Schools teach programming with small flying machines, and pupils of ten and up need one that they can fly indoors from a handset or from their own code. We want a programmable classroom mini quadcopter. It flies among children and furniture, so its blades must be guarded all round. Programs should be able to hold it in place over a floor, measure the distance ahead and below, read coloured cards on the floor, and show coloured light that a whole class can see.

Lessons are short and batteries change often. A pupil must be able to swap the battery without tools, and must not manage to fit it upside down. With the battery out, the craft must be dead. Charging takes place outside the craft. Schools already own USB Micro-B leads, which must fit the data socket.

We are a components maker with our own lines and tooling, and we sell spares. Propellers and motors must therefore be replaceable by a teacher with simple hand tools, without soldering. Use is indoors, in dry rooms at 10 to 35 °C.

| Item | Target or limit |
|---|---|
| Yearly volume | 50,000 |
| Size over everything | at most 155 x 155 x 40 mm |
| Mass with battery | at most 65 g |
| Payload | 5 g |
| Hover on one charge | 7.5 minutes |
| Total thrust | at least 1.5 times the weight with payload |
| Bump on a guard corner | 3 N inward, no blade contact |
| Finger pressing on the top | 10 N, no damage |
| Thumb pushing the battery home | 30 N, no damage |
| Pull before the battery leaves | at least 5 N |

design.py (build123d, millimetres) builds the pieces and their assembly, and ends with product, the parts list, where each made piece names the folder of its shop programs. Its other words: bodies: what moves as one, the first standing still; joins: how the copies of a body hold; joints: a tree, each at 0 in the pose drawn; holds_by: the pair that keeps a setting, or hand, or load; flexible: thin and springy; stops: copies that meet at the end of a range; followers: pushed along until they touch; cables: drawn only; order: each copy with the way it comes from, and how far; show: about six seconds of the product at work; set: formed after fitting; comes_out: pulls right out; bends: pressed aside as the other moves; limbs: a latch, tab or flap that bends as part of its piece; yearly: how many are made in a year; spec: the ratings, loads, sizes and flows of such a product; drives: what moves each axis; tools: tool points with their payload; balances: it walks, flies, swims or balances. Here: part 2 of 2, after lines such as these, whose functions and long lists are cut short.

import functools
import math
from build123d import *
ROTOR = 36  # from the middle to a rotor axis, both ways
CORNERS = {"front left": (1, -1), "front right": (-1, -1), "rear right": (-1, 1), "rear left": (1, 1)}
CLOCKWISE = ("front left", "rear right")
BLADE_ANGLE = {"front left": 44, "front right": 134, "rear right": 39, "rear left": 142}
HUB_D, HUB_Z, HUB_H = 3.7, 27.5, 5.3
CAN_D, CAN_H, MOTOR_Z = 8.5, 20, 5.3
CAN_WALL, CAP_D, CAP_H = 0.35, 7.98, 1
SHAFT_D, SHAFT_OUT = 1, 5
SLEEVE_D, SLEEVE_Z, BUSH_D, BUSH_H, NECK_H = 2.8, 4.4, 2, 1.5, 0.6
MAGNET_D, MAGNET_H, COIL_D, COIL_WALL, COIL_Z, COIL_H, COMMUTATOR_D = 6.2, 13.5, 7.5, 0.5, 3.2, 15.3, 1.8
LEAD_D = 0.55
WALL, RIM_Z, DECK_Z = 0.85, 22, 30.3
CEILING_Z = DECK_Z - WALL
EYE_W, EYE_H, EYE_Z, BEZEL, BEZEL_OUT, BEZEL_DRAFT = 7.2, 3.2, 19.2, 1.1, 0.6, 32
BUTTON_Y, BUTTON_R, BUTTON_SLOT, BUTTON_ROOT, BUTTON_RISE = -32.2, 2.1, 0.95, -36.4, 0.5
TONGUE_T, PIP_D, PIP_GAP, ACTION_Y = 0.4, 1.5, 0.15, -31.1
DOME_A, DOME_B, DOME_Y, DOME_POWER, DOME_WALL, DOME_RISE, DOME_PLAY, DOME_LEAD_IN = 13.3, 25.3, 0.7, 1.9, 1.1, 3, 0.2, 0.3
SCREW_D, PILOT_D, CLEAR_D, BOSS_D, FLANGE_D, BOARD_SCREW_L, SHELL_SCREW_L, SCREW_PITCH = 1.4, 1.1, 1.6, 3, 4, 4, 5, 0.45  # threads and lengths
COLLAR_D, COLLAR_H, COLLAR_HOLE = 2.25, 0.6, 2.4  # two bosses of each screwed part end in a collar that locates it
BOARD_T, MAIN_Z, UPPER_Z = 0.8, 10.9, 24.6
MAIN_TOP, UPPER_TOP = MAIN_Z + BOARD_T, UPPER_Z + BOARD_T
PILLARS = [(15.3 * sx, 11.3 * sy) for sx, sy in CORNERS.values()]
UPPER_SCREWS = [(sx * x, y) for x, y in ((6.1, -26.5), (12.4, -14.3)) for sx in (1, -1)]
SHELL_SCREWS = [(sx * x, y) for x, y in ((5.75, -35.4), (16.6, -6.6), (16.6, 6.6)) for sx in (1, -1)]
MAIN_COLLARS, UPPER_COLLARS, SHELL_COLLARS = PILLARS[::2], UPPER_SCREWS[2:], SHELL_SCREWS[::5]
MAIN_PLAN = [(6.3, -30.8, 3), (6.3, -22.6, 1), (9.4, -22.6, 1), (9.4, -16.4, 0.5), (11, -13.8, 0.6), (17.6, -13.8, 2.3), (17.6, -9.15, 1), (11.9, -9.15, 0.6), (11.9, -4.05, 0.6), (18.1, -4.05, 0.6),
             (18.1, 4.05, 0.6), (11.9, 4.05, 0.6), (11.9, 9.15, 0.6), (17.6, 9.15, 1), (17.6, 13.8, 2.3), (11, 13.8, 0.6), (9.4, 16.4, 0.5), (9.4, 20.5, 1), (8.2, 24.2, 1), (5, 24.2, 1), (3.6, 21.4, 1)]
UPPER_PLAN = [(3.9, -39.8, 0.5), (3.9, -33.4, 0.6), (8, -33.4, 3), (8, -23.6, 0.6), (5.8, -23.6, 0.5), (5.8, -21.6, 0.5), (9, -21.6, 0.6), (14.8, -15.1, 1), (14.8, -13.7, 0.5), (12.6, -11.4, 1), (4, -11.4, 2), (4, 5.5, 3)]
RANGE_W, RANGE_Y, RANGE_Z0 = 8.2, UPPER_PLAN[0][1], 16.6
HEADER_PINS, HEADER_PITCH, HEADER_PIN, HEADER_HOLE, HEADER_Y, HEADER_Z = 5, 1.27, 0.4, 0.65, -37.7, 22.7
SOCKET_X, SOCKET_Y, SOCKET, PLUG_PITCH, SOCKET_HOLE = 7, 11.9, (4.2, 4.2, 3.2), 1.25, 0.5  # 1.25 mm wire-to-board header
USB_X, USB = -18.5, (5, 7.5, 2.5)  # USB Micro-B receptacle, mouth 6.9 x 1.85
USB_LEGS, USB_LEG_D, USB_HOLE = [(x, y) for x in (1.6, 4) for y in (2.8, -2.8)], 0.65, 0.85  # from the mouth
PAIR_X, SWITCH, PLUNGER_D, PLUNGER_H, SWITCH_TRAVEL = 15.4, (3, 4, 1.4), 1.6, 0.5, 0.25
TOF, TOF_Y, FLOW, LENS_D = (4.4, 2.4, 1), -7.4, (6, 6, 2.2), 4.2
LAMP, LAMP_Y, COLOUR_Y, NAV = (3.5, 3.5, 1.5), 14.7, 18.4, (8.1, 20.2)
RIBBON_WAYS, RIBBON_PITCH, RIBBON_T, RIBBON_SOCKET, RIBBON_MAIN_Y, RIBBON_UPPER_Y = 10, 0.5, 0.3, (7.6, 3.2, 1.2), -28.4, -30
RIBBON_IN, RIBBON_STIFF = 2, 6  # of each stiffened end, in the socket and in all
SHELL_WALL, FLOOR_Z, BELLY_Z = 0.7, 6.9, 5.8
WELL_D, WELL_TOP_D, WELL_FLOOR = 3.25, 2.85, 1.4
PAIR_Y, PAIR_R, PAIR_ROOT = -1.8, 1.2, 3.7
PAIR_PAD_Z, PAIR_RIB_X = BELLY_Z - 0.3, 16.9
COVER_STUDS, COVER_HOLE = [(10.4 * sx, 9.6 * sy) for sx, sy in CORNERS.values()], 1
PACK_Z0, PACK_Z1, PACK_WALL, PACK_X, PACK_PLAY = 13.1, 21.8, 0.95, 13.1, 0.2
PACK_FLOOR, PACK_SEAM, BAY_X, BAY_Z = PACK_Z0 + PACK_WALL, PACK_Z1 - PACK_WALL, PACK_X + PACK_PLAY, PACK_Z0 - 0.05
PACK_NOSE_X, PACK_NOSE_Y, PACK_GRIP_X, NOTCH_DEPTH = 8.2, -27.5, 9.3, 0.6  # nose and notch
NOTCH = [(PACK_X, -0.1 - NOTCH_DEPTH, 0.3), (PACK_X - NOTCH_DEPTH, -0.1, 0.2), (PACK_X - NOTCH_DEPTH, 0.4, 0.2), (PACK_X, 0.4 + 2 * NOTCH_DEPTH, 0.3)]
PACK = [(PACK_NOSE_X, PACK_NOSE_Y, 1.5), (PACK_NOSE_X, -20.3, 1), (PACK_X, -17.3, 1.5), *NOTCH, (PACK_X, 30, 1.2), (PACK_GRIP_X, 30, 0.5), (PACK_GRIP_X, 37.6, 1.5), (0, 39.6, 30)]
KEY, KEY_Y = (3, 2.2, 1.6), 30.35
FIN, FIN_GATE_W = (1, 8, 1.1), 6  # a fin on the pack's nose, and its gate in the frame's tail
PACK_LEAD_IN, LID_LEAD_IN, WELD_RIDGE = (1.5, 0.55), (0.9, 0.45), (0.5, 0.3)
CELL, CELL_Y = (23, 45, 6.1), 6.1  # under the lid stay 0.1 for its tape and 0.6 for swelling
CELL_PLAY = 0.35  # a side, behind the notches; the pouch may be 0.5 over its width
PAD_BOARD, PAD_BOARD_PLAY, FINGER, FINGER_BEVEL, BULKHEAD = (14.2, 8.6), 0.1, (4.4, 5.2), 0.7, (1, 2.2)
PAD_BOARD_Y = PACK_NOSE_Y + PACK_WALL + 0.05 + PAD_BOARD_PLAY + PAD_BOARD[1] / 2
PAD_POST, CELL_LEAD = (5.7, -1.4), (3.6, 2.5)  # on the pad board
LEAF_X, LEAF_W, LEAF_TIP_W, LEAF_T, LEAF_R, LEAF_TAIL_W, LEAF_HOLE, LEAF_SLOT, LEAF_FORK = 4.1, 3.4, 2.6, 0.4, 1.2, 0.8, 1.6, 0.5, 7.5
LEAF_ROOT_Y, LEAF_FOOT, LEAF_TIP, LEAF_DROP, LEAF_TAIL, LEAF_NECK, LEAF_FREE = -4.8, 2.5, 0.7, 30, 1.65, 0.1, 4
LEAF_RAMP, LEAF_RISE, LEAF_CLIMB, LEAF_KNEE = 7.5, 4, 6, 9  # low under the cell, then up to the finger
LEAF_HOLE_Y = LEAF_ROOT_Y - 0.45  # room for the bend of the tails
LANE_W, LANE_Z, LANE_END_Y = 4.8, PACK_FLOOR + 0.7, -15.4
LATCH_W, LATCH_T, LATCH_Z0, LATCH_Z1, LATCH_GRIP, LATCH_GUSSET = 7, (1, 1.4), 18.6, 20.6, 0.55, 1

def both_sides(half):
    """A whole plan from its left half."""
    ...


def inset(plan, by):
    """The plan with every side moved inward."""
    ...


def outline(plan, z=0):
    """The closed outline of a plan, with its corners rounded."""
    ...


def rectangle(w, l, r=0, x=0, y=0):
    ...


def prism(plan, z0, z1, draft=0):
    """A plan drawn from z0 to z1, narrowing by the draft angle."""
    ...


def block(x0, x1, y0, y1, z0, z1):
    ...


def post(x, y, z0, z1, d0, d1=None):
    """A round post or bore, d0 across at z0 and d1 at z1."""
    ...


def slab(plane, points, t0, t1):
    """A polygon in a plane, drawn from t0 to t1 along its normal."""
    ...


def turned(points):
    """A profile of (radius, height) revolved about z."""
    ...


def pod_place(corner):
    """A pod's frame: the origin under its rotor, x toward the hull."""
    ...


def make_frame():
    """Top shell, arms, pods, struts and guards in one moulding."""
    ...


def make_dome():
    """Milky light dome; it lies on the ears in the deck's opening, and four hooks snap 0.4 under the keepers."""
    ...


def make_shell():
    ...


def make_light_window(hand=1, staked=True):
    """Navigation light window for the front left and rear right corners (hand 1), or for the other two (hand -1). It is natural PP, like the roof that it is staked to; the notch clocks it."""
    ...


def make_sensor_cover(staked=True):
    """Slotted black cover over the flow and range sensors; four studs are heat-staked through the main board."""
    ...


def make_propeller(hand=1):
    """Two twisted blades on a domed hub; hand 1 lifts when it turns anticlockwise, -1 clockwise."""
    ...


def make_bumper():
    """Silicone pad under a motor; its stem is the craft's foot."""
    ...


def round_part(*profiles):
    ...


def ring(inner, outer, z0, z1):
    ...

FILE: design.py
def make_motor_can():
    r, inner = CAN_D / 2, CAN_D / 2 - CAN_WALL
    return round_part([(inner, CAP_H), (r, CAP_H), (r, CAN_H - 0.3), (r - 0.3, CAN_H), (SLEEVE_D / 2, CAN_H), (SLEEVE_D / 2, CAN_H + NECK_H), (BUSH_D / 2, CAN_H + NECK_H), (BUSH_D / 2, SLEEVE_Z),
                       (SLEEVE_D / 2, SLEEVE_Z), (SLEEVE_D / 2, CAN_H - CAN_WALL), (inner, CAN_H - CAN_WALL)])


def make_motor_magnet():
    return round_part(ring(SLEEVE_D, MAGNET_D, SLEEVE_Z + 0.3, SLEEVE_Z + 0.3 + MAGNET_H))


def make_motor_bush():
    return round_part(ring(SHAFT_D + 0.04, BUSH_D, 0, BUSH_H))


def make_motor_cap():
    """Brush cap, with the thrust face for the shaft and a notch for the leads."""
    inner = CAN_D / 2 - CAN_WALL
    with BuildPart() as part:
        add(turned([(0, 0), (CAP_D / 2 - 0.3, 0), (CAP_D / 2, 0.3), (CAP_D / 2, CAP_H), (inner, CAP_H), (inner, COIL_Z - 0.4), (inner - 0.7, COIL_Z - 0.4), (inner - 0.7, CAP_H), (0, CAP_H)]))
        add(block(2.8, 5, -0.8, 0.8, 0, 0.85), mode=Mode.SUBTRACT)
    return part.part


def make_motor_brush():
    with BuildPart() as part:
        add(block(-2.4, 0.8, COMMUTATOR_D / 2, COMMUTATOR_D / 2 + 0.12, CAP_H + 0.6, CAP_H + 1.5))
        add(block(-2.4, -1.8, COMMUTATOR_D / 2, COMMUTATOR_D / 2 + 0.6, CAP_H, CAP_H + 1.5))
    return part.part


def make_motor_shaft():
    """Shaft with its commutator."""
    r, top = SHAFT_D / 2, CAN_H + SHAFT_OUT
    return round_part([(0, CAP_H + 0.03), (r, CAP_H + 0.03), (r, CAP_H + 0.4), (COMMUTATOR_D / 2, CAP_H + 0.4), (COMMUTATOR_D / 2, SLEEVE_Z - 0.05), (r, SLEEVE_Z - 0.05), (r, top - 0.15), (r - 0.15, top), (0, top)])


def make_motor_coil():
    """Hollow winding on its flange."""
    return round_part(ring(COMMUTATOR_D, COIL_D, COIL_Z, COIL_Z + 0.7), ring(COIL_D - 2 * COIL_WALL, COIL_D, COIL_Z, COIL_Z + COIL_H))


# ---------------------------------------------------------------- boards and what stands on them
def header_xs():
    return [(k - (HEADER_PINS - 1) / 2) * HEADER_PITCH for k in range(HEADER_PINS)]


def socket_pins(corner):
    """Plus, then minus. The pin-out is the same in all four keyed sockets."""
    return [tuple((socket_place(corner) * Pos(side * PLUG_PITCH / 2, 0, 0)).position)[:2] for side in (1, -1)]


def leaf_holes(side):
    return [(side * LEAF_X + way * (LEAF_W - LEAF_TAIL_W) / 2, LEAF_HOLE_Y) for way in (1, -1)]


def screw_holes(screws, collars):
    return [([at for at in screws if at not in collars], CLEAR_D), (collars, COLLAR_HOLE)]


def bare_board(plan, holes):
    with BuildPart() as part:
        with BuildSketch():
            add(Face(outline(plan)))
            for places, d in holes:
                with Locations(*places):
                    Circle(d / 2, mode=Mode.SUBTRACT)
        extrude(amount=BOARD_T)
    return part.part


def make_main_board():
    return bare_board(both_sides(MAIN_PLAN), [*screw_holes(PILLARS, MAIN_COLLARS), (COVER_STUDS, COVER_HOLE), (leaf_holes(1) + leaf_holes(-1), LEAF_HOLE),
                                              ([pin for corner in CORNERS for pin in socket_pins(corner)], SOCKET_HOLE), ([(USB_X + x, y) for x, y in USB_LEGS], USB_HOLE)])


def make_upper_board():
    return bare_board(both_sides(UPPER_PLAN), [*screw_holes(UPPER_SCREWS, UPPER_COLLARS), ([(x, HEADER_Y) for x in header_xs()], HEADER_HOLE)])


RANGE_PLAN = rectangle(RANGE_W, UPPER_TOP - RANGE_Z0, 0.5, 0, (UPPER_TOP + RANGE_Z0) / 2)  # its y is the craft's z


def make_range_board():
    return bare_board(RANGE_PLAN, [([(x, HEADER_Z) for x in header_xs()], HEADER_HOLE)])


def make_pad_board():
    return bare_board(rectangle(*PAD_BOARD, 0.8), [])


def make_header():
    """Right-angle pin header, 1.27 mm pitch, between the upper board and the range board."""
    half = HEADER_PIN / 2
    with BuildPart() as part:
        add(block(-HEADER_PINS * HEADER_PITCH / 2, HEADER_PINS * HEADER_PITCH / 2, HEADER_Y - 0.8, HEADER_Y + 0.8, UPPER_Z - 1, UPPER_Z))
        for x in header_xs():
            add(block(x - half, x + half, HEADER_Y - half, HEADER_Y + half, HEADER_Z - half, UPPER_TOP + 0.5))
            add(block(x - half, x + half, RANGE_Y - BOARD_T - 0.5, HEADER_Y, HEADER_Z - half, HEADER_Z + half))
    return part.part


def make_motor_socket():
    """Two-way side-entry header, 1.25 mm pitch, with a keyway; it stands on z = 0 and opens toward +y."""
    w, l, h = SOCKET
    with BuildPart() as part:
        add(block(-w / 2, w / 2, -0.6, l - 0.6, 0, h))
        add([block(-1.65, 1.65, 0.6, l, 0.45, h - 0.45), block(-0.5, 0.5, 1.2, l, 1, h)], mode=Mode.SUBTRACT)
        add([post(side * PLUG_PITCH / 2, 0, 0, -BOARD_T - 0.3, SOCKET_HOLE - 0.1) for side in (1, -1)])
    return part.part


def make_motor_plug():
    w, l, h = SOCKET
    with BuildPart() as part:
        add([block(-1.67, 1.67, 0.6, l - 0.6, 0.44, h - 0.44), block(-1.9, 1.9, l - 0.6, l + 0.2, 0.44, h - 0.44), block(-0.45, 0.45, 1.3, l + 0.2, 1, h - 0.1)])
    return part.part


def make_usb_socket():
    """USB Micro-B receptacle; it stands on z = 0 with its mouth at x = 0, and four legs of its shell go through the board."""
    l, w, h = USB
    shell = lambda w, z0, z1, cut: [(-w / 2, z0), (w / 2, z0), (w / 2, z1 - cut), (w / 2 - cut, z1), (-w / 2 + cut, z1), (-w / 2, z1 - cut)]
    with BuildPart() as part:
        add(slab(Plane.YZ, shell(w, 0, h, 0.9), 0, l))
        add(slab(Plane.YZ, shell(6.9, 0.3, 2.15, 0.75), 0, 3.5), mode=Mode.SUBTRACT)
        add(block(0.8, 3.6, -2.5, 2.5, 0.6, 1.2))
        add([block(1.3, 2.5, side * 1.6, side * 2.3, 2, h) for side in (1, -1)], mode=Mode.SUBTRACT)
        add([post(x, y, 0, -BOARD_T - 0.3, USB_LEG_D) for x, y in USB_LEGS])
    return part.part


def make_switch():
    with BuildPart() as part:
        Box(*SWITCH, align=(Align.CENTER, Align.CENTER, Align.MIN))
        add(post(0, 0, SWITCH[2] - 0.6 - SWITCH_TRAVEL, SWITCH[2], PLUNGER_D + 0.06), mode=Mode.SUBTRACT)
    return part.part


def make_plunger():
    return round_part(ring(0, PLUNGER_D, SWITCH[2] - 0.6, SWITCH[2] + PLUNGER_H))


def make_range_sensor():
    with BuildPart() as part:
        Box(*TOF, align=(Align.CENTER, Align.CENTER, Align.MIN))
        add([post(x, 0, TOF[2] - 0.2, TOF[2], d) for x, d in ((-1.5, 0.8), (1.5, 0.6))], mode=Mode.SUBTRACT)
    return part.part


def make_flow_sensor():
    """Optical flow sensor with its fluted lens barrel."""
    top = MAIN_Z - BELLY_Z - 0.4
    with BuildPart() as part:
        Box(*FLOW, align=(Align.CENTER, Align.CENTER, Align.MIN))
        add(post(0, 0, FLOW[2], top, LENS_D))
        with Locations((0, 0, top)):
            with PolarLocations(LENS_D / 2, 8):
                Cylinder(0.35, 1.6, mode=Mode.SUBTRACT)
            Cylinder(0.45, 0.8, mode=Mode.SUBTRACT)
    return part.part


def make_lamp():
    with BuildPart() as part:
        Box(*LAMP, align=(Align.CENTER, Align.CENTER, Align.MIN))
        add(post(0, 0, LAMP[2] - 0.2, LAMP[2], 2.7, 2.9), mode=Mode.SUBTRACT)
    return part.part


def make_ribbon_socket():
    """FFC socket, ten ways at 0.5 mm; it stands on z = 0 with its mouth at y = 0."""
    w, l, h = RIBBON_SOCKET
    with BuildPart() as part:
        add(block(-w / 2, w / 2, 0, l, 0, h))
        add(block(-2.8, 2.8, 0, RIBBON_IN, h / 2 - 0.2, h / 2 + 0.2), mode=Mode.SUBTRACT)
    return part.part


def make_screw(length, head_d, flange_d=0):
    """Thread-forming pan head screw with a cross recess; the shank points to -z."""
    r, seat = SCREW_D / 2, 0.3 * bool(flange_d)
    with BuildPart() as part:
        add(turned([(0, -length), (r - 0.25, -length), (r, 0.4 - length), (r, 0), (head_d / 2, 0), (head_d / 2, seat + 0.5), (head_d / 2 - 0.4, seat + 0.85), (0, seat + 0.85)]))
        if flange_d:
            add(post(0, 0, 0, seat, flange_d))
        with Locations((0, 0, seat + 0.85)):
            for turn in (0, 90):
                Box(1.5, 0.35, 1.2, rotation=(0, 0, turn), mode=Mode.SUBTRACT)
    return part.part


# ---------------------------------------------------------------- battery
def pack_outline(z, shrink=0, back=0):
    """The pack's plan at a height; back draws its nose and shoulders rearward, for a lead-in."""
    return outline(inset(both_sides([(x, y + back * (y < NOTCH[0][1]), r) for x, y, r in PACK]), shrink), z)


def lanes():
    """The ways in for the leaves: open through the nose and under the pad board, and roofed behind it, so that no leaf can touch the cell."""
    back = PAD_BOARD_Y + PAD_BOARD[1] / 2 + PAD_BOARD_PLAY
    way = [(PACK_NOSE_Y - 1, PACK_Z0 - 1), (LANE_END_Y, PACK_Z0 - 1), (LANE_END_Y, PACK_Z0), (back - 0.4, PACK_FLOOR - 0.5), (back - 0.4, LANE_Z), (PACK_NOSE_Y - 1, LANE_Z)]
    return [slab(Plane.YZ, way, side * LEAF_X - LANE_W / 2, side * LEAF_X + LANE_W / 2) for side in (1, -1)]


def make_battery_tray():
    """Lower half of the pack: lead-ins, the latches' notches, two lanes for the contacts, grip ribs and the key tab. A bulkhead shuts the pad board's pocket off from the cell."""
    (run, rise), lean = PACK_LEAD_IN, 0.08
    with BuildPart() as part:
        add(Solid.make_loft([pack_outline(PACK_Z0, lean, run), pack_outline(PACK_Z0 + rise, lean), pack_outline(PACK_SEAM)], ruled=True))
        add(Solid.make_loft([pack_outline(PACK_FLOOR, PACK_WALL + lean), pack_outline(PACK_SEAM, PACK_WALL)], ruled=True), mode=Mode.SUBTRACT)
        # the walls are flat behind the notches, so that they stay clear of the cell
        add(prism(rectangle(CELL[0] + 2 * CELL_PLAY, LATCH_W), PACK_FLOOR, PACK_SEAM, -0.7), mode=Mode.SUBTRACT)
        bulkhead = prism(rectangle(2 * PACK_X, BULKHEAD[0], 0, 0, PAD_BOARD_Y + PAD_BOARD[1] / 2 + PAD_BOARD_PLAY + BULKHEAD[0] / 2), PACK_FLOOR, PACK_FLOOR + BULKHEAD[1], 1)
        add(bulkhead & Solid.extrude(Face(pack_outline(PACK_FLOOR, PACK_WALL / 2)), (0, 0, BULKHEAD[1])))
        add(prism(rectangle(*KEY[:2], 0.4, 0, KEY_Y + KEY[1] / 2), PACK_Z0, PACK_Z0 - KEY[2], 2))
        add([prism(rectangle(1, 0.9, 0.3, side * PACK_GRIP_X, y), PACK_SEAM, PACK_Z0 + 1, 0.6) for side in (1, -1) for y in (31.8, 33.7, 35.6)])
        add(lanes(), mode=Mode.SUBTRACT)
    return part.part


def make_battery_lid():
    """Upper half of the pack, located by two lips and welded on; two posts hold the pad board down, over the leaves' crowns. The ridge all round directs the weld's energy, and melts into the tray's rim."""
    (run, rise), (base, height) = LID_LEAD_IN, WELD_RIDGE
    with BuildPart() as part:
        add(Solid.make_loft([pack_outline(PACK_SEAM), pack_outline(PACK_Z1 - rise, 0.02), pack_outline(PACK_Z1, 0.05, run)], ruled=True))
        add(prism(rectangle(*FIN[:2], 0.4, 0, PACK_NOSE_Y + 0.3 + FIN[1] / 2), PACK_Z1 - rise, PACK_Z1 + FIN[2], 2))
        for half, y in ((PACK_NOSE_X, PACK_NOSE_Y + PACK_WALL + 0.65), (PACK_GRIP_X, 36.1)):
            add(prism(rectangle(2 * (half - PACK_WALL - 0.1), 1.1, 0.5, 0, y), PACK_SEAM, PACK_SEAM - 1.2, 3))
        add([post(side * PAD_POST[0], PAD_BOARD_Y + PAD_POST[1], PACK_SEAM, PACK_FLOOR + BOARD_T, 1.5, 1.3) for side in (1, -1)])
        outer, inner = (Solid.make_loft([pack_outline(PACK_SEAM, (PACK_WALL + way * base) / 2), pack_outline(PACK_SEAM - height, PACK_WALL / 2 + way * 0.03)], ruled=True) for way in (-1, 1))
        add(outer - inner)
    return part.part


def make_cell():
    with BuildPart() as part:
        Box(*CELL, align=(Align.CENTER, Align.CENTER, Align.MIN))
        fillet(part.edges().filter_by(Axis.Y), 1.5)
    return part.part


# straight length, then the bend that follows it (+ toward the pack)
LEAF = [(LEAF_TAIL - LEAF_R, -90), (LEAF_FOOT, LEAF_RISE), (LEAF_RAMP, LEAF_KNEE), (LEAF_CLIMB, -LEAF_RISE - LEAF_KNEE - LEAF_DROP), (LEAF_TIP, 0)]

def make_contact():
    """Battery contact leaf: two tails through the main board, a foot soldered to its land, and a tapered, forked ramp with two crowns. It lies on z = 0 and points to +x.
    It is drawn as it sits; it is bent 4 degrees further, so that its crowns are pressed down by 1 and bear on their finger with about 2 N."""
    mid_r = LEAF_R + LEAF_T / 2
    root, crown = mid_r + LEAF_FOOT, mid_r + LEAF_FOOT + LEAF_RAMP + LEAF_CLIMB
    with BuildPart() as part:
        with BuildSketch(Plane.XZ):
            with BuildLine() as path:
                at, heading = Vector(0, -LEAF_TAIL), 90
                for length, bend in LEAF:
                    way = Vector(1, 0).rotate(Axis.Z, heading)
                    at = Line(at, at + way * length) @ 1
                    if bend:
                        at, heading = JernArc(at, way, mid_r, bend) @ 1, heading + bend
            trace(line_width=LEAF_T)
        extrude(amount=LEAF_W / 2, both=True)
        add(block(-1, mid_r + LEAF_NECK, LEAF_TAIL_W - LEAF_W / 2, LEAF_W / 2 - LEAF_TAIL_W, -2, 1), mode=Mode.SUBTRACT)
        add(block(LEAF_FORK, crown + 3, -LEAF_SLOT / 2, LEAF_SLOT / 2, -1, 4), mode=Mode.SUBTRACT)
        taper = [(root, LEAF_W / 2), (crown, LEAF_TIP_W / 2), (crown + 3, LEAF_TIP_W / 2), (crown + 3, LEAF_W), (root, LEAF_W)]
        add([slab(Plane.XY, [(x, side * y) for x, y in taper], -1, 4) for side in (1, -1)], mode=Mode.SUBTRACT)
    return part.part


# ---------------------------------------------------------------- places
def rotor_place(corner, z):
    return pod_place(corner) * Pos(0, 0, z)


def propeller_place(corner):
    sx, sy = CORNERS[corner]
    return Location((sx * ROTOR, sy * ROTOR, HUB_Z), BLADE_ANGLE[corner])


def under_main(x, y, turn=0):
    return Pos(x, y, MAIN_Z) * Rot(0, 0, turn) * Rot(0, 180, 0)


def socket_place(corner):
    sx, sy = CORNERS[corner]
    return under_main(sx * SOCKET_X, sy * SOCKET_Y, 180 * (sy < 0))


UPSIDE_DOWN = Rot(180, 0, 0)
SWITCH_PLACES = [Pos(0, ACTION_Y, UPPER_TOP) * Rot(0, 0, 90), under_main(PAIR_X, PAIR_Y, 90)]
RANGE_PLACE = Pos(0, RANGE_Y, 0) * Rot(90, 0, 0)

if __name__ == "__main__":
    clockwise, anticlockwise, bumper = make_propeller(-1), make_propeller(1), make_bumper()
    can, magnet, bush, end_cap, brush, shaft, coil = make_motor_can(), make_motor_magnet(), make_motor_bush(), make_motor_cap(), make_motor_brush(), make_motor_shaft(), make_motor_coil()
    left_window, right_window, contact = make_light_window(1), make_light_window(-1), make_contact()
    socket, plug, ribbon_socket = make_motor_socket(), make_motor_plug(), make_ribbon_socket()
    switch, plunger, range_sensor, lamp = make_switch(), make_plunger(), make_range_sensor(), make_lamp()
    shell_screw, board_screw = make_screw(SHELL_SCREW_L, 2.5), make_screw(BOARD_SCREW_L, 2.5, FLANGE_D)
    assembly = Compound(children=[
        Location() * make_frame(),  # Frame-1
        Location() * make_dome(),  # Dome-1
        Location() * make_shell(),  # Bottom shell-1
        *[Rot(0, 0, turn) * left_window for turn in (0, 180)],  # Left light window
        *[Rot(0, 0, turn) * right_window for turn in (0, 180)],  # Right light window
        Location() * make_sensor_cover(),  # Sensor cover-1
        propeller_place("front left") * clockwise,  # Red propeller CW-1
        propeller_place("front right") * anticlockwise,  # Red propeller CCW-1
        propeller_place("rear right") * clockwise,  # Black propeller CW-1
        propeller_place("rear left") * anticlockwise,  # Black propeller CCW-1
        *[rotor_place(corner, 0) * bumper for corner in CORNERS],  # Bumper
        *[rotor_place(corner, MOTOR_Z) * can for corner in CORNERS],  # Motor can
        *[rotor_place(corner, MOTOR_Z) * magnet for corner in CORNERS],  # Motor magnet
        *[rotor_place(corner, MOTOR_Z + z) * bush for corner in CORNERS for z in (SLEEVE_Z, CAN_H + NECK_H - BUSH_H)],  # Motor bush
        *[rotor_place(corner, MOTOR_Z) * end_cap for corner in CORNERS],  # Motor end cap
        *[rotor_place(corner, MOTOR_Z) * Rot(0, 0, turn) * brush for corner in CORNERS for turn in (0, 180)],  # Motor brush
        *[rotor_place(corner, MOTOR_Z) * shaft for corner in CORNERS],  # Motor shaft
        *[rotor_place(corner, MOTOR_Z) * coil for corner in CORNERS],  # Motor coil
        Pos(0, 0, MAIN_Z) * make_main_board(),  # Main board-1
        Pos(0, 0, UPPER_Z) * make_upper_board(),  # Upper board-1
        RANGE_PLACE * make_range_board(),  # Range board-1
        Location() * make_header(),  # Pin header-1
        *[socket_place(corner) * socket for corner in CORNERS],  # Motor socket
        *[socket_place(corner) * plug for corner in CORNERS],  # Motor plug
        under_main(USB_X, 0, 180) * make_usb_socket(),  # USB socket-1
        *[place * switch for place in SWITCH_PLACES],  # Switch
        *[place * plunger for place in SWITCH_PLACES],  # Switch plunger
        RANGE_PLACE * Pos(0, EYE_Z, BOARD_T) * range_sensor,  # Range sensor-1
        under_main(0, TOF_Y) * range_sensor,  # Range sensor-2
        under_main(0, 0) * make_flow_sensor(),  # Flow sensor-1
        *[under_main(0, side * LAMP_Y) * lamp for side in (-1, 1)],  # Floor lamp
        Pos(0, RIBBON_MAIN_Y, MAIN_TOP) * ribbon_socket,  # Ribbon socket-1
        Pos(0, RIBBON_UPPER_Y, UPPER_Z) * Rot(0, 180, 0) * ribbon_socket,  # Ribbon socket-2
        *[Pos(side * LEAF_X, LEAF_ROOT_Y, MAIN_TOP) * Rot(0, 0, -90) * contact for side in (1, -1)],  # Battery contact
        Location() * make_battery_tray(),  # Battery tray-1
        Location() * make_battery_lid(),  # Battery lid-1
        Pos(0, CELL_Y, PACK_FLOOR) * make_cell(),  # Cell-1
        Pos(0, PAD_BOARD_Y, PACK_FLOOR) * make_pad_board(),  # Pad board-1
        *[Pos(x, y, UPPER_Z) * UPSIDE_DOWN * board_screw for x, y in UPPER_SCREWS],  # Board screw
        *[Pos(x, y, MAIN_Z) * UPSIDE_DOWN * board_screw for x, y in PILLARS],  # Board screw
        *[Pos(x, y, RIM_Z - WELL_FLOOR) * UPSIDE_DOWN * shell_screw for x, y in SHELL_SCREWS],  # Shell screw
    ])


# ---------------------------------------------------------------- wiring
def cable(d, finish, points, first, last, body="frame"):
    """A cable through its points; it leaves the first and reaches the last in the given directions."""
    points = [Vector(p) for p in points]
    ways = [Vector(first), *((c - b).normalized() + (b - a).normalized() for a, b, c in zip(points, points[1:], points[2:])), Vector(last)]
    tidy = lambda v: [round(c, 2) for c in v]
    return {"d": d, "finish": finish, "through": [[body, tidy(p), tidy(way.normalized())] for p, way in zip(points, ways)]}


def motor_lead(corner, side):
    """From the brush cap up the pod's duct, twisted along the arm, down beside the battery and round into the plug. Side 1 is the motor's plus (red or white), -1 its minus (blue or black)."""
    (sx, sy), place, v = CORNERS[corner], pod_place(corner), side * 0.3
    twist = [(10.5 + 1.7 * k, v * math.cos(k * math.pi / 2), 23.9 + v * math.sin(k * math.pi / 2)) for k in range(11)]
    along = [(2.8, v, MOTOR_Z + 0.25), (4.35, v, MOTOR_Z + 0.45), (5, v, 7.6), (5.3, v, 12.5), (6.5, v, 18), (8, v, 22.4), *twist, (30.1, -v, 21), (30.1, -v, 13)]
    points = [(place * Pos(p)).position for p in along]
    pin_x = abs(socket_pins(corner)[side < 0][0])
    outer = math.copysign(1, SOCKET_X - pin_x)
    z = 9.3 - 0.35 * outer
    loop = [(12.6, 15.2, z), (9.65, 16.8, z), (9.4, 18.9 + 0.3 * outer, z), (8.2 - 0.3 * outer, 19.9 + 0.5 * outer, z), (pin_x, 18.4, 9.3), (pin_x, SOCKET_Y + SOCKET[1] + 0.2, 9.3)]
    colour = (("red", "blue") if corner in CLOCKWISE else ("white", "black"))[side < 0]
    return cable(LEAD_D, f"{colour} plastic", points + [(sx * x, sy * y, z) for x, y, z in loop], (-sx, -sy, 0), (0, -sy, 0))


def ribbon_core(k):
    """A flat cable 35 long: straight over its two stiffened ends, and folded in the nose between them, so that the boards can be opened like a book."""
    x, low, high = (k - (RIBBON_WAYS - 1) / 2) * RIBBON_PITCH, MAIN_TOP + RIBBON_SOCKET[2] / 2, UPPER_Z - RIBBON_SOCKET[2] / 2
    end = lambda y, z: [(y + RIBBON_IN - along, z) for along in (0, RIBBON_STIFF - 0.5, RIBBON_STIFF)]
    fold = [(-33.7, 13.6), (-32.4, 14.9), (-30, 15.2), (-28.6, 16.6), (-30, 18), (-34, 18.6), (-35.8, 20.4), (-35.8, 22.4)]
    way = end(RIBBON_MAIN_Y, low) + fold + end(RIBBON_UPPER_Y, high)[::-1]
    return cable(RIBBON_T, "white plastic", [(x, y, z) for y, z in way], (0, -1, 0), (0, 1, 0))


def cell_lead(side):
    x, pad_z = side * CELL_LEAD[0], PACK_FLOOR + BOARD_T
    return cable(1, "red plastic" if side > 0 else "black plastic", [(x, CELL_Y - CELL[1] / 2, pad_z + 3.4), (x, PAD_BOARD_Y + CELL_LEAD[1], pad_z)], (0, -1, 0), (0, 0, -1), "battery")


AERIAL_FEED = (-3.3, 12.6)
AERIAL = [(*AERIAL_FEED, MAIN_Z), (-3.4, 16, 8.9), (-3.9, 22.5, 9.7), (-0.8, 26.8, 11), (3.3, 25.2, 10.5), (4.4, 21.3, 10.2)]

MOTOR = "coreless DC motor 8520, 3.7 V 2 A, with leads, sold in handed pairs: clockwise red + and blue -, anticlockwise white + and black -"
TACT = "tactile switch 3 x 4 with snap dome, 12 V 50 mA"
MOTOR_PARTS = ["Motor can", "Motor magnet", "Motor end cap", "Motor shaft", "Motor coil"]
PROPELLERS = ["Red propeller CW-1", "Red propeller CCW-1", "Black propeller CW-1", "Black propeller CCW-1"]
PACK_PARTS = ["Battery tray-1", "Battery lid-1", "Cell-1", "Pad board-1"]
WINDOWS = [f"{side} light window-{n}" for side in ("Left", "Right") for n in (1, 2)]
GREY = "#464d52 plastic"
UP, DOWN = [0, 0, 1], [0, 0, -1]
FOUR = range(1, 5)
ACTION_SWING, PAIR_SWING = (round(math.degrees((PIP_GAP + SWITCH_TRAVEL) / (arm + PIP_D / 2)), 1) for arm in (ACTION_Y - BUTTON_ROOT, PAIR_ROOT - PAIR_Y))
LATCHES = {"left latch": 1, "right latch": -1}
LATCH_SWING = round(math.degrees((LATCH_GRIP + PACK_PLAY) / (CEILING_Z - LATCH_Z1)), 1)
copies = lambda name, numbers: [f"{name}-{n}" for n in numbers]
motor = lambda n: [f"{part}-{n}" for part in MOTOR_PARTS] + copies("Motor bush", (2 * n - 1, 2 * n)) + copies("Motor brush", (2 * n - 1, 2 * n))
bought = lambda name, material, finish, grams: {"bought": name, "material": material, "finish": finish, "grams": grams}
screw = lambda name, length, grams: {**bought(name, "steel", "nickel", grams), "threads": [{"male": True, "d": SCREW_D, "pitch": -SCREW_PITCH, "from": [0, 0, 0], "to": [0, 0, -length]}]}
spin = lambda turns: {corner: turns * 360 * (-1 if corner in CLOCKWISE else 1) for corner in CORNERS}

product = {
    "name": "Programmable classroom quadcopter",
    "yearly": 50000,
    "pieces": {
        "Frame": {"folder": "frame", "material": "PP", "finish": GREY},
        "Dome": {"folder": "dome", "material": "PC", "finish": "#f2f6f2 plastic"},
        "Bottom shell": {"folder": "bottom_shell", "material": "PP", "finish": GREY},
        "Left light window": {"folder": "left_light_window", "material": "PP", "finish": "#e6e6ee plastic", "set": True},
        "Right light window": {"folder": "right_light_window", "material": "PP", "finish": "#e6e6ee plastic", "set": True},
        "Sensor cover": {"folder": "sensor_cover", "material": "PA6", "finish": "black plastic", "set": True},
        "Red propeller CW": {"folder": "propeller_cw", "material": "PA6", "finish": "#f5484a plastic"},
        "Red propeller CCW": {"folder": "propeller_ccw", "material": "PA6", "finish": "#f5484a plastic"},
        "Black propeller CW": {"folder": "propeller_cw", "material": "PA6", "finish": "#2a2b2d plastic"},
        "Black propeller CCW": {"folder": "propeller_ccw", "material": "PA6", "finish": "#2a2b2d plastic"},
        "Bumper": {"folder": "bumper", "material": "silicone", "finish": "#ecece8 plastic"},
        # the boards' colour is their solder mask
        "Main board": {"folder": "main_board", "material": "FR4", "finish": "black plastic"},
        "Upper board": {"folder": "upper_board", "material": "FR4", "finish": "black plastic"},
        "Range board": {"folder": "range_board", "material": "FR4", "finish": "black plastic"},
        "Pad board": {"folder": "pad_board", "material": "FR4", "finish": "green plastic"},
        "Battery contact": {"folder": "battery_contact", "material": "phosphor bronze", "finish": "gold", "flexible": True},
        "Battery tray": {"folder": "battery_tray", "material": "PC-ABS V0", "finish": "black plastic"},
        "Battery lid": {"folder": "battery_lid", "material": "PC-ABS V0", "finish": "black plastic"},
        "Cell": bought("LiPo pouch cell 612345, 3.7 V 600 mAh 20C, with protection circuit and thermistor", "aluminium", "aluminium", 13.5),
        "Motor can": bought(MOTOR, "steel", "nickel", 1.6),
        "Motor magnet": bought(MOTOR, "steel", "nickel", 2.1),
        "Motor bush": bought(MOTOR, "sintered bronze", "bronze", 0.02),
        "Motor end cap": bought(MOTOR, "PBT-GF30", "black plastic", 0.15),
        "Motor brush": bought(MOTOR, "phosphor bronze", "bronze", 0.006),
        "Motor shaft": bought(MOTOR, "stainless steel 420", "stainless steel", 0.17),
        "Motor coil": bought(MOTOR, "copper", "copper", 0.6),
        "Motor socket": bought("wire-to-board header, 2 ways, 1.25 mm, 3.6 A, side entry", "PA6", "white plastic", 0.05),
        "Motor plug": bought("crimp plug, 2 ways, 1.25 mm, 3.6 A", "PA6", "white plastic", 0.04),
        "USB socket": bought("USB Micro-B receptacle with four through-hole legs", "stainless steel 304", "nickel", 0.2),
        "Switch": bought(TACT, "PA6", "nickel", 0.03),
        "Switch plunger": bought(TACT, "PA6", "black plastic", 0.003),
        "Range sensor": bought("time-of-flight range sensor VL53L3CX, 2.6 to 3.5 V", "PA6", "black plastic", 0.02),
        "Flow sensor": bought("optical flow sensor PMW3901 with lens", "PC", "black plastic", 0.15),
        "Floor lamp": bought("RGB LED PLCC-4, common anode, 20 mA a colour", "PA6", "white plastic", 0.03),
        "Ribbon socket": bought("FFC socket, 10 ways, 0.5 mm", "PA6", "#d9d2bd plastic", 0.05),
        "Pin header": bought("right-angle pin header, 5 ways, 1.27 mm", "brass", "gold", 0.05),
        "Board screw": screw("flanged thread-forming screw 1.4 x 4, cross recess", BOARD_SCREW_L, 0.09),
        "Shell screw": screw("thread-forming pan head screw 1.4 x 5, cross recess", SHELL_SCREW_L, 0.07),
    },
    "bodies": {
        "frame": ["Frame-1"],
        **{f"{corner} rotor": [propeller, f"Motor shaft-{n}", f"Motor coil-{n}"] for n, corner, propeller in zip(FOUR, CORNERS, PROPELLERS)},
        "battery": PACK_PARTS,
        "action plunger": ["Switch plunger-1"],
        "pairing plunger": ["Switch plunger-2"],
    },
    "joins": [
        ["Dome-1", "Frame-1", "snap"],
        *[[f"Motor can-{n}", "Frame-1", "snap"] for n in FOUR],  # pressed in until the beads click over it; it is prised out through a window of the pod, under its end cap
        *[[propeller, f"Motor shaft-{n}", "press"] for n, propeller in zip(FOUR, PROPELLERS)],
        *[[window, "Bottom shell-1", "stake"] for window in WINDOWS],
        ["Sensor cover-1", "Main board-1", "stake"],
        *[[part, "Main board-1", "solder"] for part in [*copies("Motor socket", FOUR), *copies("Battery contact", (1, 2)), *copies("Floor lamp", (1, 2)), "USB socket-1", "Switch-2", "Range sensor-2", "Flow sensor-1", "Ribbon socket-1"]],
        *[[part, "Upper board-1", "solder"] for part in ("Switch-1", "Ribbon socket-2", "Pin header-1")],
        *[[part, "Range board-1", "solder"] for part in ("Range sensor-1", "Pin header-1")],
        *[[f"Motor plug-{n}", f"Motor socket-{n}", "press"] for n in FOUR],  # keyed plugs with a friction lock, pulled by hand
        ["Battery lid-1", "Battery tray-1", "weld"],  # ultrasonic
        ["Cell-1", "Battery tray-1", "glue"],  # double-sided tape
    ],
    "joints": [
        *[{"name": corner, "type": "hinge", "on": "frame", "moves": f"{corner} rotor", "at": [sx * ROTOR, sy * ROTOR, HUB_Z], "axis": UP} for corner, (sx, sy) in CORNERS.items()],
        # the frame's two latches hold the pack; the leaves stay on their fingers for 3 of its travel, and the latches let go after 0.6
        {"name": "battery", "type": "slide", "on": "frame", "moves": "battery", "at": [0, CELL_Y, PACK_Z0], "axis": [0, 1, 0], "range": [0, 60], "comes_out": True, "holds_by": ["Frame-1", "Battery tray-1"]},
        {"name": "action switch", "type": "slide", "on": "frame", "moves": "action plunger", "at": [0, ACTION_Y, UPPER_TOP + SWITCH[2]], "axis": DOWN, "range": [0, SWITCH_TRAVEL]},
        {"name": "pairing switch", "type": "slide", "on": "frame", "moves": "pairing plunger", "at": [PAIR_X, PAIR_Y, MAIN_Z - SWITCH[2]], "axis": UP, "range": [0, SWITCH_TRAVEL]},
    ],
    "limbs": [
        {"name": "action button", "of": "Frame-1", "box": [[-BUTTON_R - 0.02, BUTTON_ROOT, UPPER_TOP + 1.5], [BUTTON_R + 0.02, BUTTON_Y + BUTTON_R + 0.02, DECK_Z + 1]],
         "at": [0, BUTTON_ROOT, DECK_Z - TONGUE_T / 2], "axis": [-1, 0, 0], "range": [0, ACTION_SWING]},
        {"name": "pairing button", "of": "Bottom shell-1", "box": [[PAIR_X - PAIR_R - 0.05, PAIR_Y - PAIR_R - 0.05, PAIR_PAD_Z - 0.1], [PAIR_X + PAIR_R + 0.05, PAIR_ROOT, MAIN_Z - 1.5]],
         "at": [PAIR_X, PAIR_ROOT, FLOOR_Z + SHELL_WALL / 2], "axis": [-1, 0, 0], "range": [0, PAIR_SWING]},
        *[{"name": name, "of": "Frame-1", "box": [[side * (BAY_X + 0.4) - 1.4, -LATCH_W / 2 - 0.2, LATCH_Z0 - 0.1], [side * (BAY_X + 0.4) + 1.4, LATCH_W / 2 + 0.2, CEILING_Z - 0.1]],
           "at": [side * (BAY_X + 0.9), 0, CEILING_Z - 0.1], "axis": [0, -side, 0], "range": [0, LATCH_SWING]} for name, side in LATCHES.items()],
    ],
    "followers": [
        {"joint": "action switch", "between": ["Switch plunger-1", "action button"], "toward": -1},
        {"joint": "pairing switch", "between": ["Switch plunger-2", "pairing button"], "toward": -1},
        *[{"joint": name, "between": [name, "Battery tray-1"], "toward": -1} for name in LATCHES],
    ],
    "stops": [{"joint": "battery", "at": 0, "between": ["Battery tray-1", "Bottom shell-1"]}],
    "bends": [[leaf, part] for leaf in copies("Battery contact", (1, 2)) for part in ("Pad board-1", "Battery tray-1")],
    # A rotor hovers at about 20,900 rpm and 1.1 A, and gives 0.3 N at 30,000 rpm and 2 A, 1.9 times the weight with payload in all. The peak torque, at 3.3 A, only speeds it up;
    # 36,000 rpm is the motor's own speed at 2 A and a full 3.7 V; estimated
    "drives": [{"joint": corner, "by": [f"Motor can-{n}", f"Motor shaft-{n}"], "rated": 0.0012, "peak": 0.002, "speed": 216000, "brake": False} for n, corner in zip(FOUR, CORNERS)],
    "tools": [{"on": "Dome-1", "at": [0, DOME_Y, DECK_Z + DOME_RISE], "payload_kg": 0.005}],
    "balances": True,
    # Rails: VBAT, 3.7 V from the cell through the pad board's 10 A fuse and the two leaves, 4.3 A in hover and 8 A at full throttle (the cell gives 12 A, and sags to 2.9 V);
    #   +4V0, 0.3 A from step-up converter U11 on the main board, for the floor lamps, the dome lights and both 3 V regulators; +3V0, 0.11 A from U2; +2V0, 10 mA from U9, for the flow sensor's core;
    #   the upper board makes its own 3 V, 20 mA, for the front range sensor.
    # Motors: front left Q1 and J1, front right Q2 and J2, rear right Q3 and J3, rear left Q4 and J4; each has a 5 A MOSFET with a pull-down resistor, a shunt, a flyback diode and a twisted pair, for 2 A and peaks of 3.3.
    #   By the shunts the processor holds the sum under 10 A, and cuts a jammed motor (5 A) within 20 ms.
    # On the main board: radio U3 with the white aerial lead, inertial sensor U4, barometer U5, bottom range sensor U6, flow sensor U7, colour sensors U8 and U10 with their RGB lamps D5 and D6 on drivers U12 and U13,
    #   four navigation lights, pairing switch, and USB for data alone: the pack is charged outside the craft.
    # Through the ribbon: dome lights, buzzer and action switch on the upper board, and on through the pin header to the front range sensor.
    # There are no brakes, encoders or stop button: a radio command or the watchdog cuts the MOSFETs, a silent radio or program makes the craft land, and pulling the battery cuts everything.
    "cables": [
        *[motor_lead(corner, side) for corner in CORNERS for side in (1, -1)],
        *[ribbon_core(k) for k in range(RIBBON_WAYS)],  # one flat cable, drawn core by core
        *[cell_lead(side) for side in (1, -1)],
        cable(1.1, "white plastic", AERIAL, (0, 0.3, -1), (0.2, -1, 0)),
    ],
    "order": [
        {"put": ["Frame-1"]},
        {"put": ["Dome-1"], "from": UP, "travel": 10},
        {"group": "upper board", "steps": [
            {"put": ["Upper board-1"]},
            {"put": ["Switch-1", "Switch plunger-1"], "from": UP, "travel": 5},
            {"put": ["Ribbon socket-2", "Pin header-1"], "from": DOWN, "travel": 6},
            {"group": "range board", "steps": [{"put": ["Range board-1"]}, {"put": ["Range sensor-1"], "from": [0, -1, 0], "travel": 5}]},
            {"put": ["@range board"], "from": [0, -1, 0], "travel": 6}]},
        {"put": ["@upper board"], "from": DOWN, "travel": 30},
        {"put": copies("Board screw", FOUR), "from": DOWN, "travel": 25},
        {"group": "main board", "steps": [
            {"put": ["Main board-1"]},
            {"put": [*copies("Battery contact", (1, 2)), "Ribbon socket-1"], "from": UP, "travel": 6},
            {"put": [*copies("Motor socket", FOUR), *copies("Floor lamp", (1, 2)), "USB socket-1", "Range sensor-2", "Flow sensor-1"], "from": DOWN, "travel": 6},
            {"put": ["Switch-2", "Switch plunger-2"], "from": DOWN, "travel": 6},
            {"put": ["Sensor cover-1"], "from": DOWN, "travel": 10}]},
        {"put": ["@main board"], "from": DOWN, "travel": 20},
        {"put": copies("Board screw", range(5, 9)), "from": DOWN, "travel": 15},
        {"put": copies("Bumper", FOUR), "from": UP, "travel": 36},
        *[{"put": motor(n), "from": UP, "travel": 32} for n in FOUR],
        *[{"put": [f"Motor plug-{n}"], "path": [[0, sy * 3.05, 0], [0, 0, -8]]} for n, (sx, sy) in zip(FOUR, CORNERS.values())],
        {"group": "bottom shell", "steps": [{"put": ["Bottom shell-1"]}, {"put": WINDOWS, "from": DOWN, "travel": 10}]},
        {"put": ["@bottom shell"], "from": DOWN, "travel": 25},
        {"put": copies("Shell screw", range(1, 7)), "from": DOWN, "travel": 25},
        {"put": PROPELLERS, "from": UP, "travel": 12},
        {"group": "battery", "steps": [
            {"put": ["Battery tray-1"]},
            {"put": ["Pad board-1", "Cell-1"], "from": UP, "travel": 12},
            {"put": ["Battery lid-1"], "from": UP, "travel": 12}]},
        {"put": ["@battery"], "from": [0, 1, 0], "travel": 100},
    ],
    "show": [
        {"move": {"battery": 32}, "seconds": 0.6},
        {"move": {"battery": 0}, "seconds": 0.6},
        {"move": {"action button": ACTION_SWING}, "seconds": 0.2},
        {"move": {"action button": 0}, "seconds": 0.2},
        {"light": True, "seconds": 0.3},
        {"move": spin(2), "seconds": 1.5},
        {"move": spin(14), "seconds": 3, "steady": True},
    ],
    "spec": {"size": [138.5, 138.5, 34.8], "grams": 59.6, "volts": 3.7, "watts": 16, "run_hours": 0.125,
             # full thrust, a thumb on the battery, a finger on the dome, and a bump on the guard
             "loads": [*[{"on": propeller, "newtons": 0.3, "way": UP} for propeller in PROPELLERS], {"joint": "battery", "newtons": 30},
                       {"on": "Dome-1", "newtons": 10, "way": DOWN}, {"on": "Frame-1", "newtons": 3, "way": [-1, 1, 0], "at": [61.7, -61.7, 34.3]}]},
}
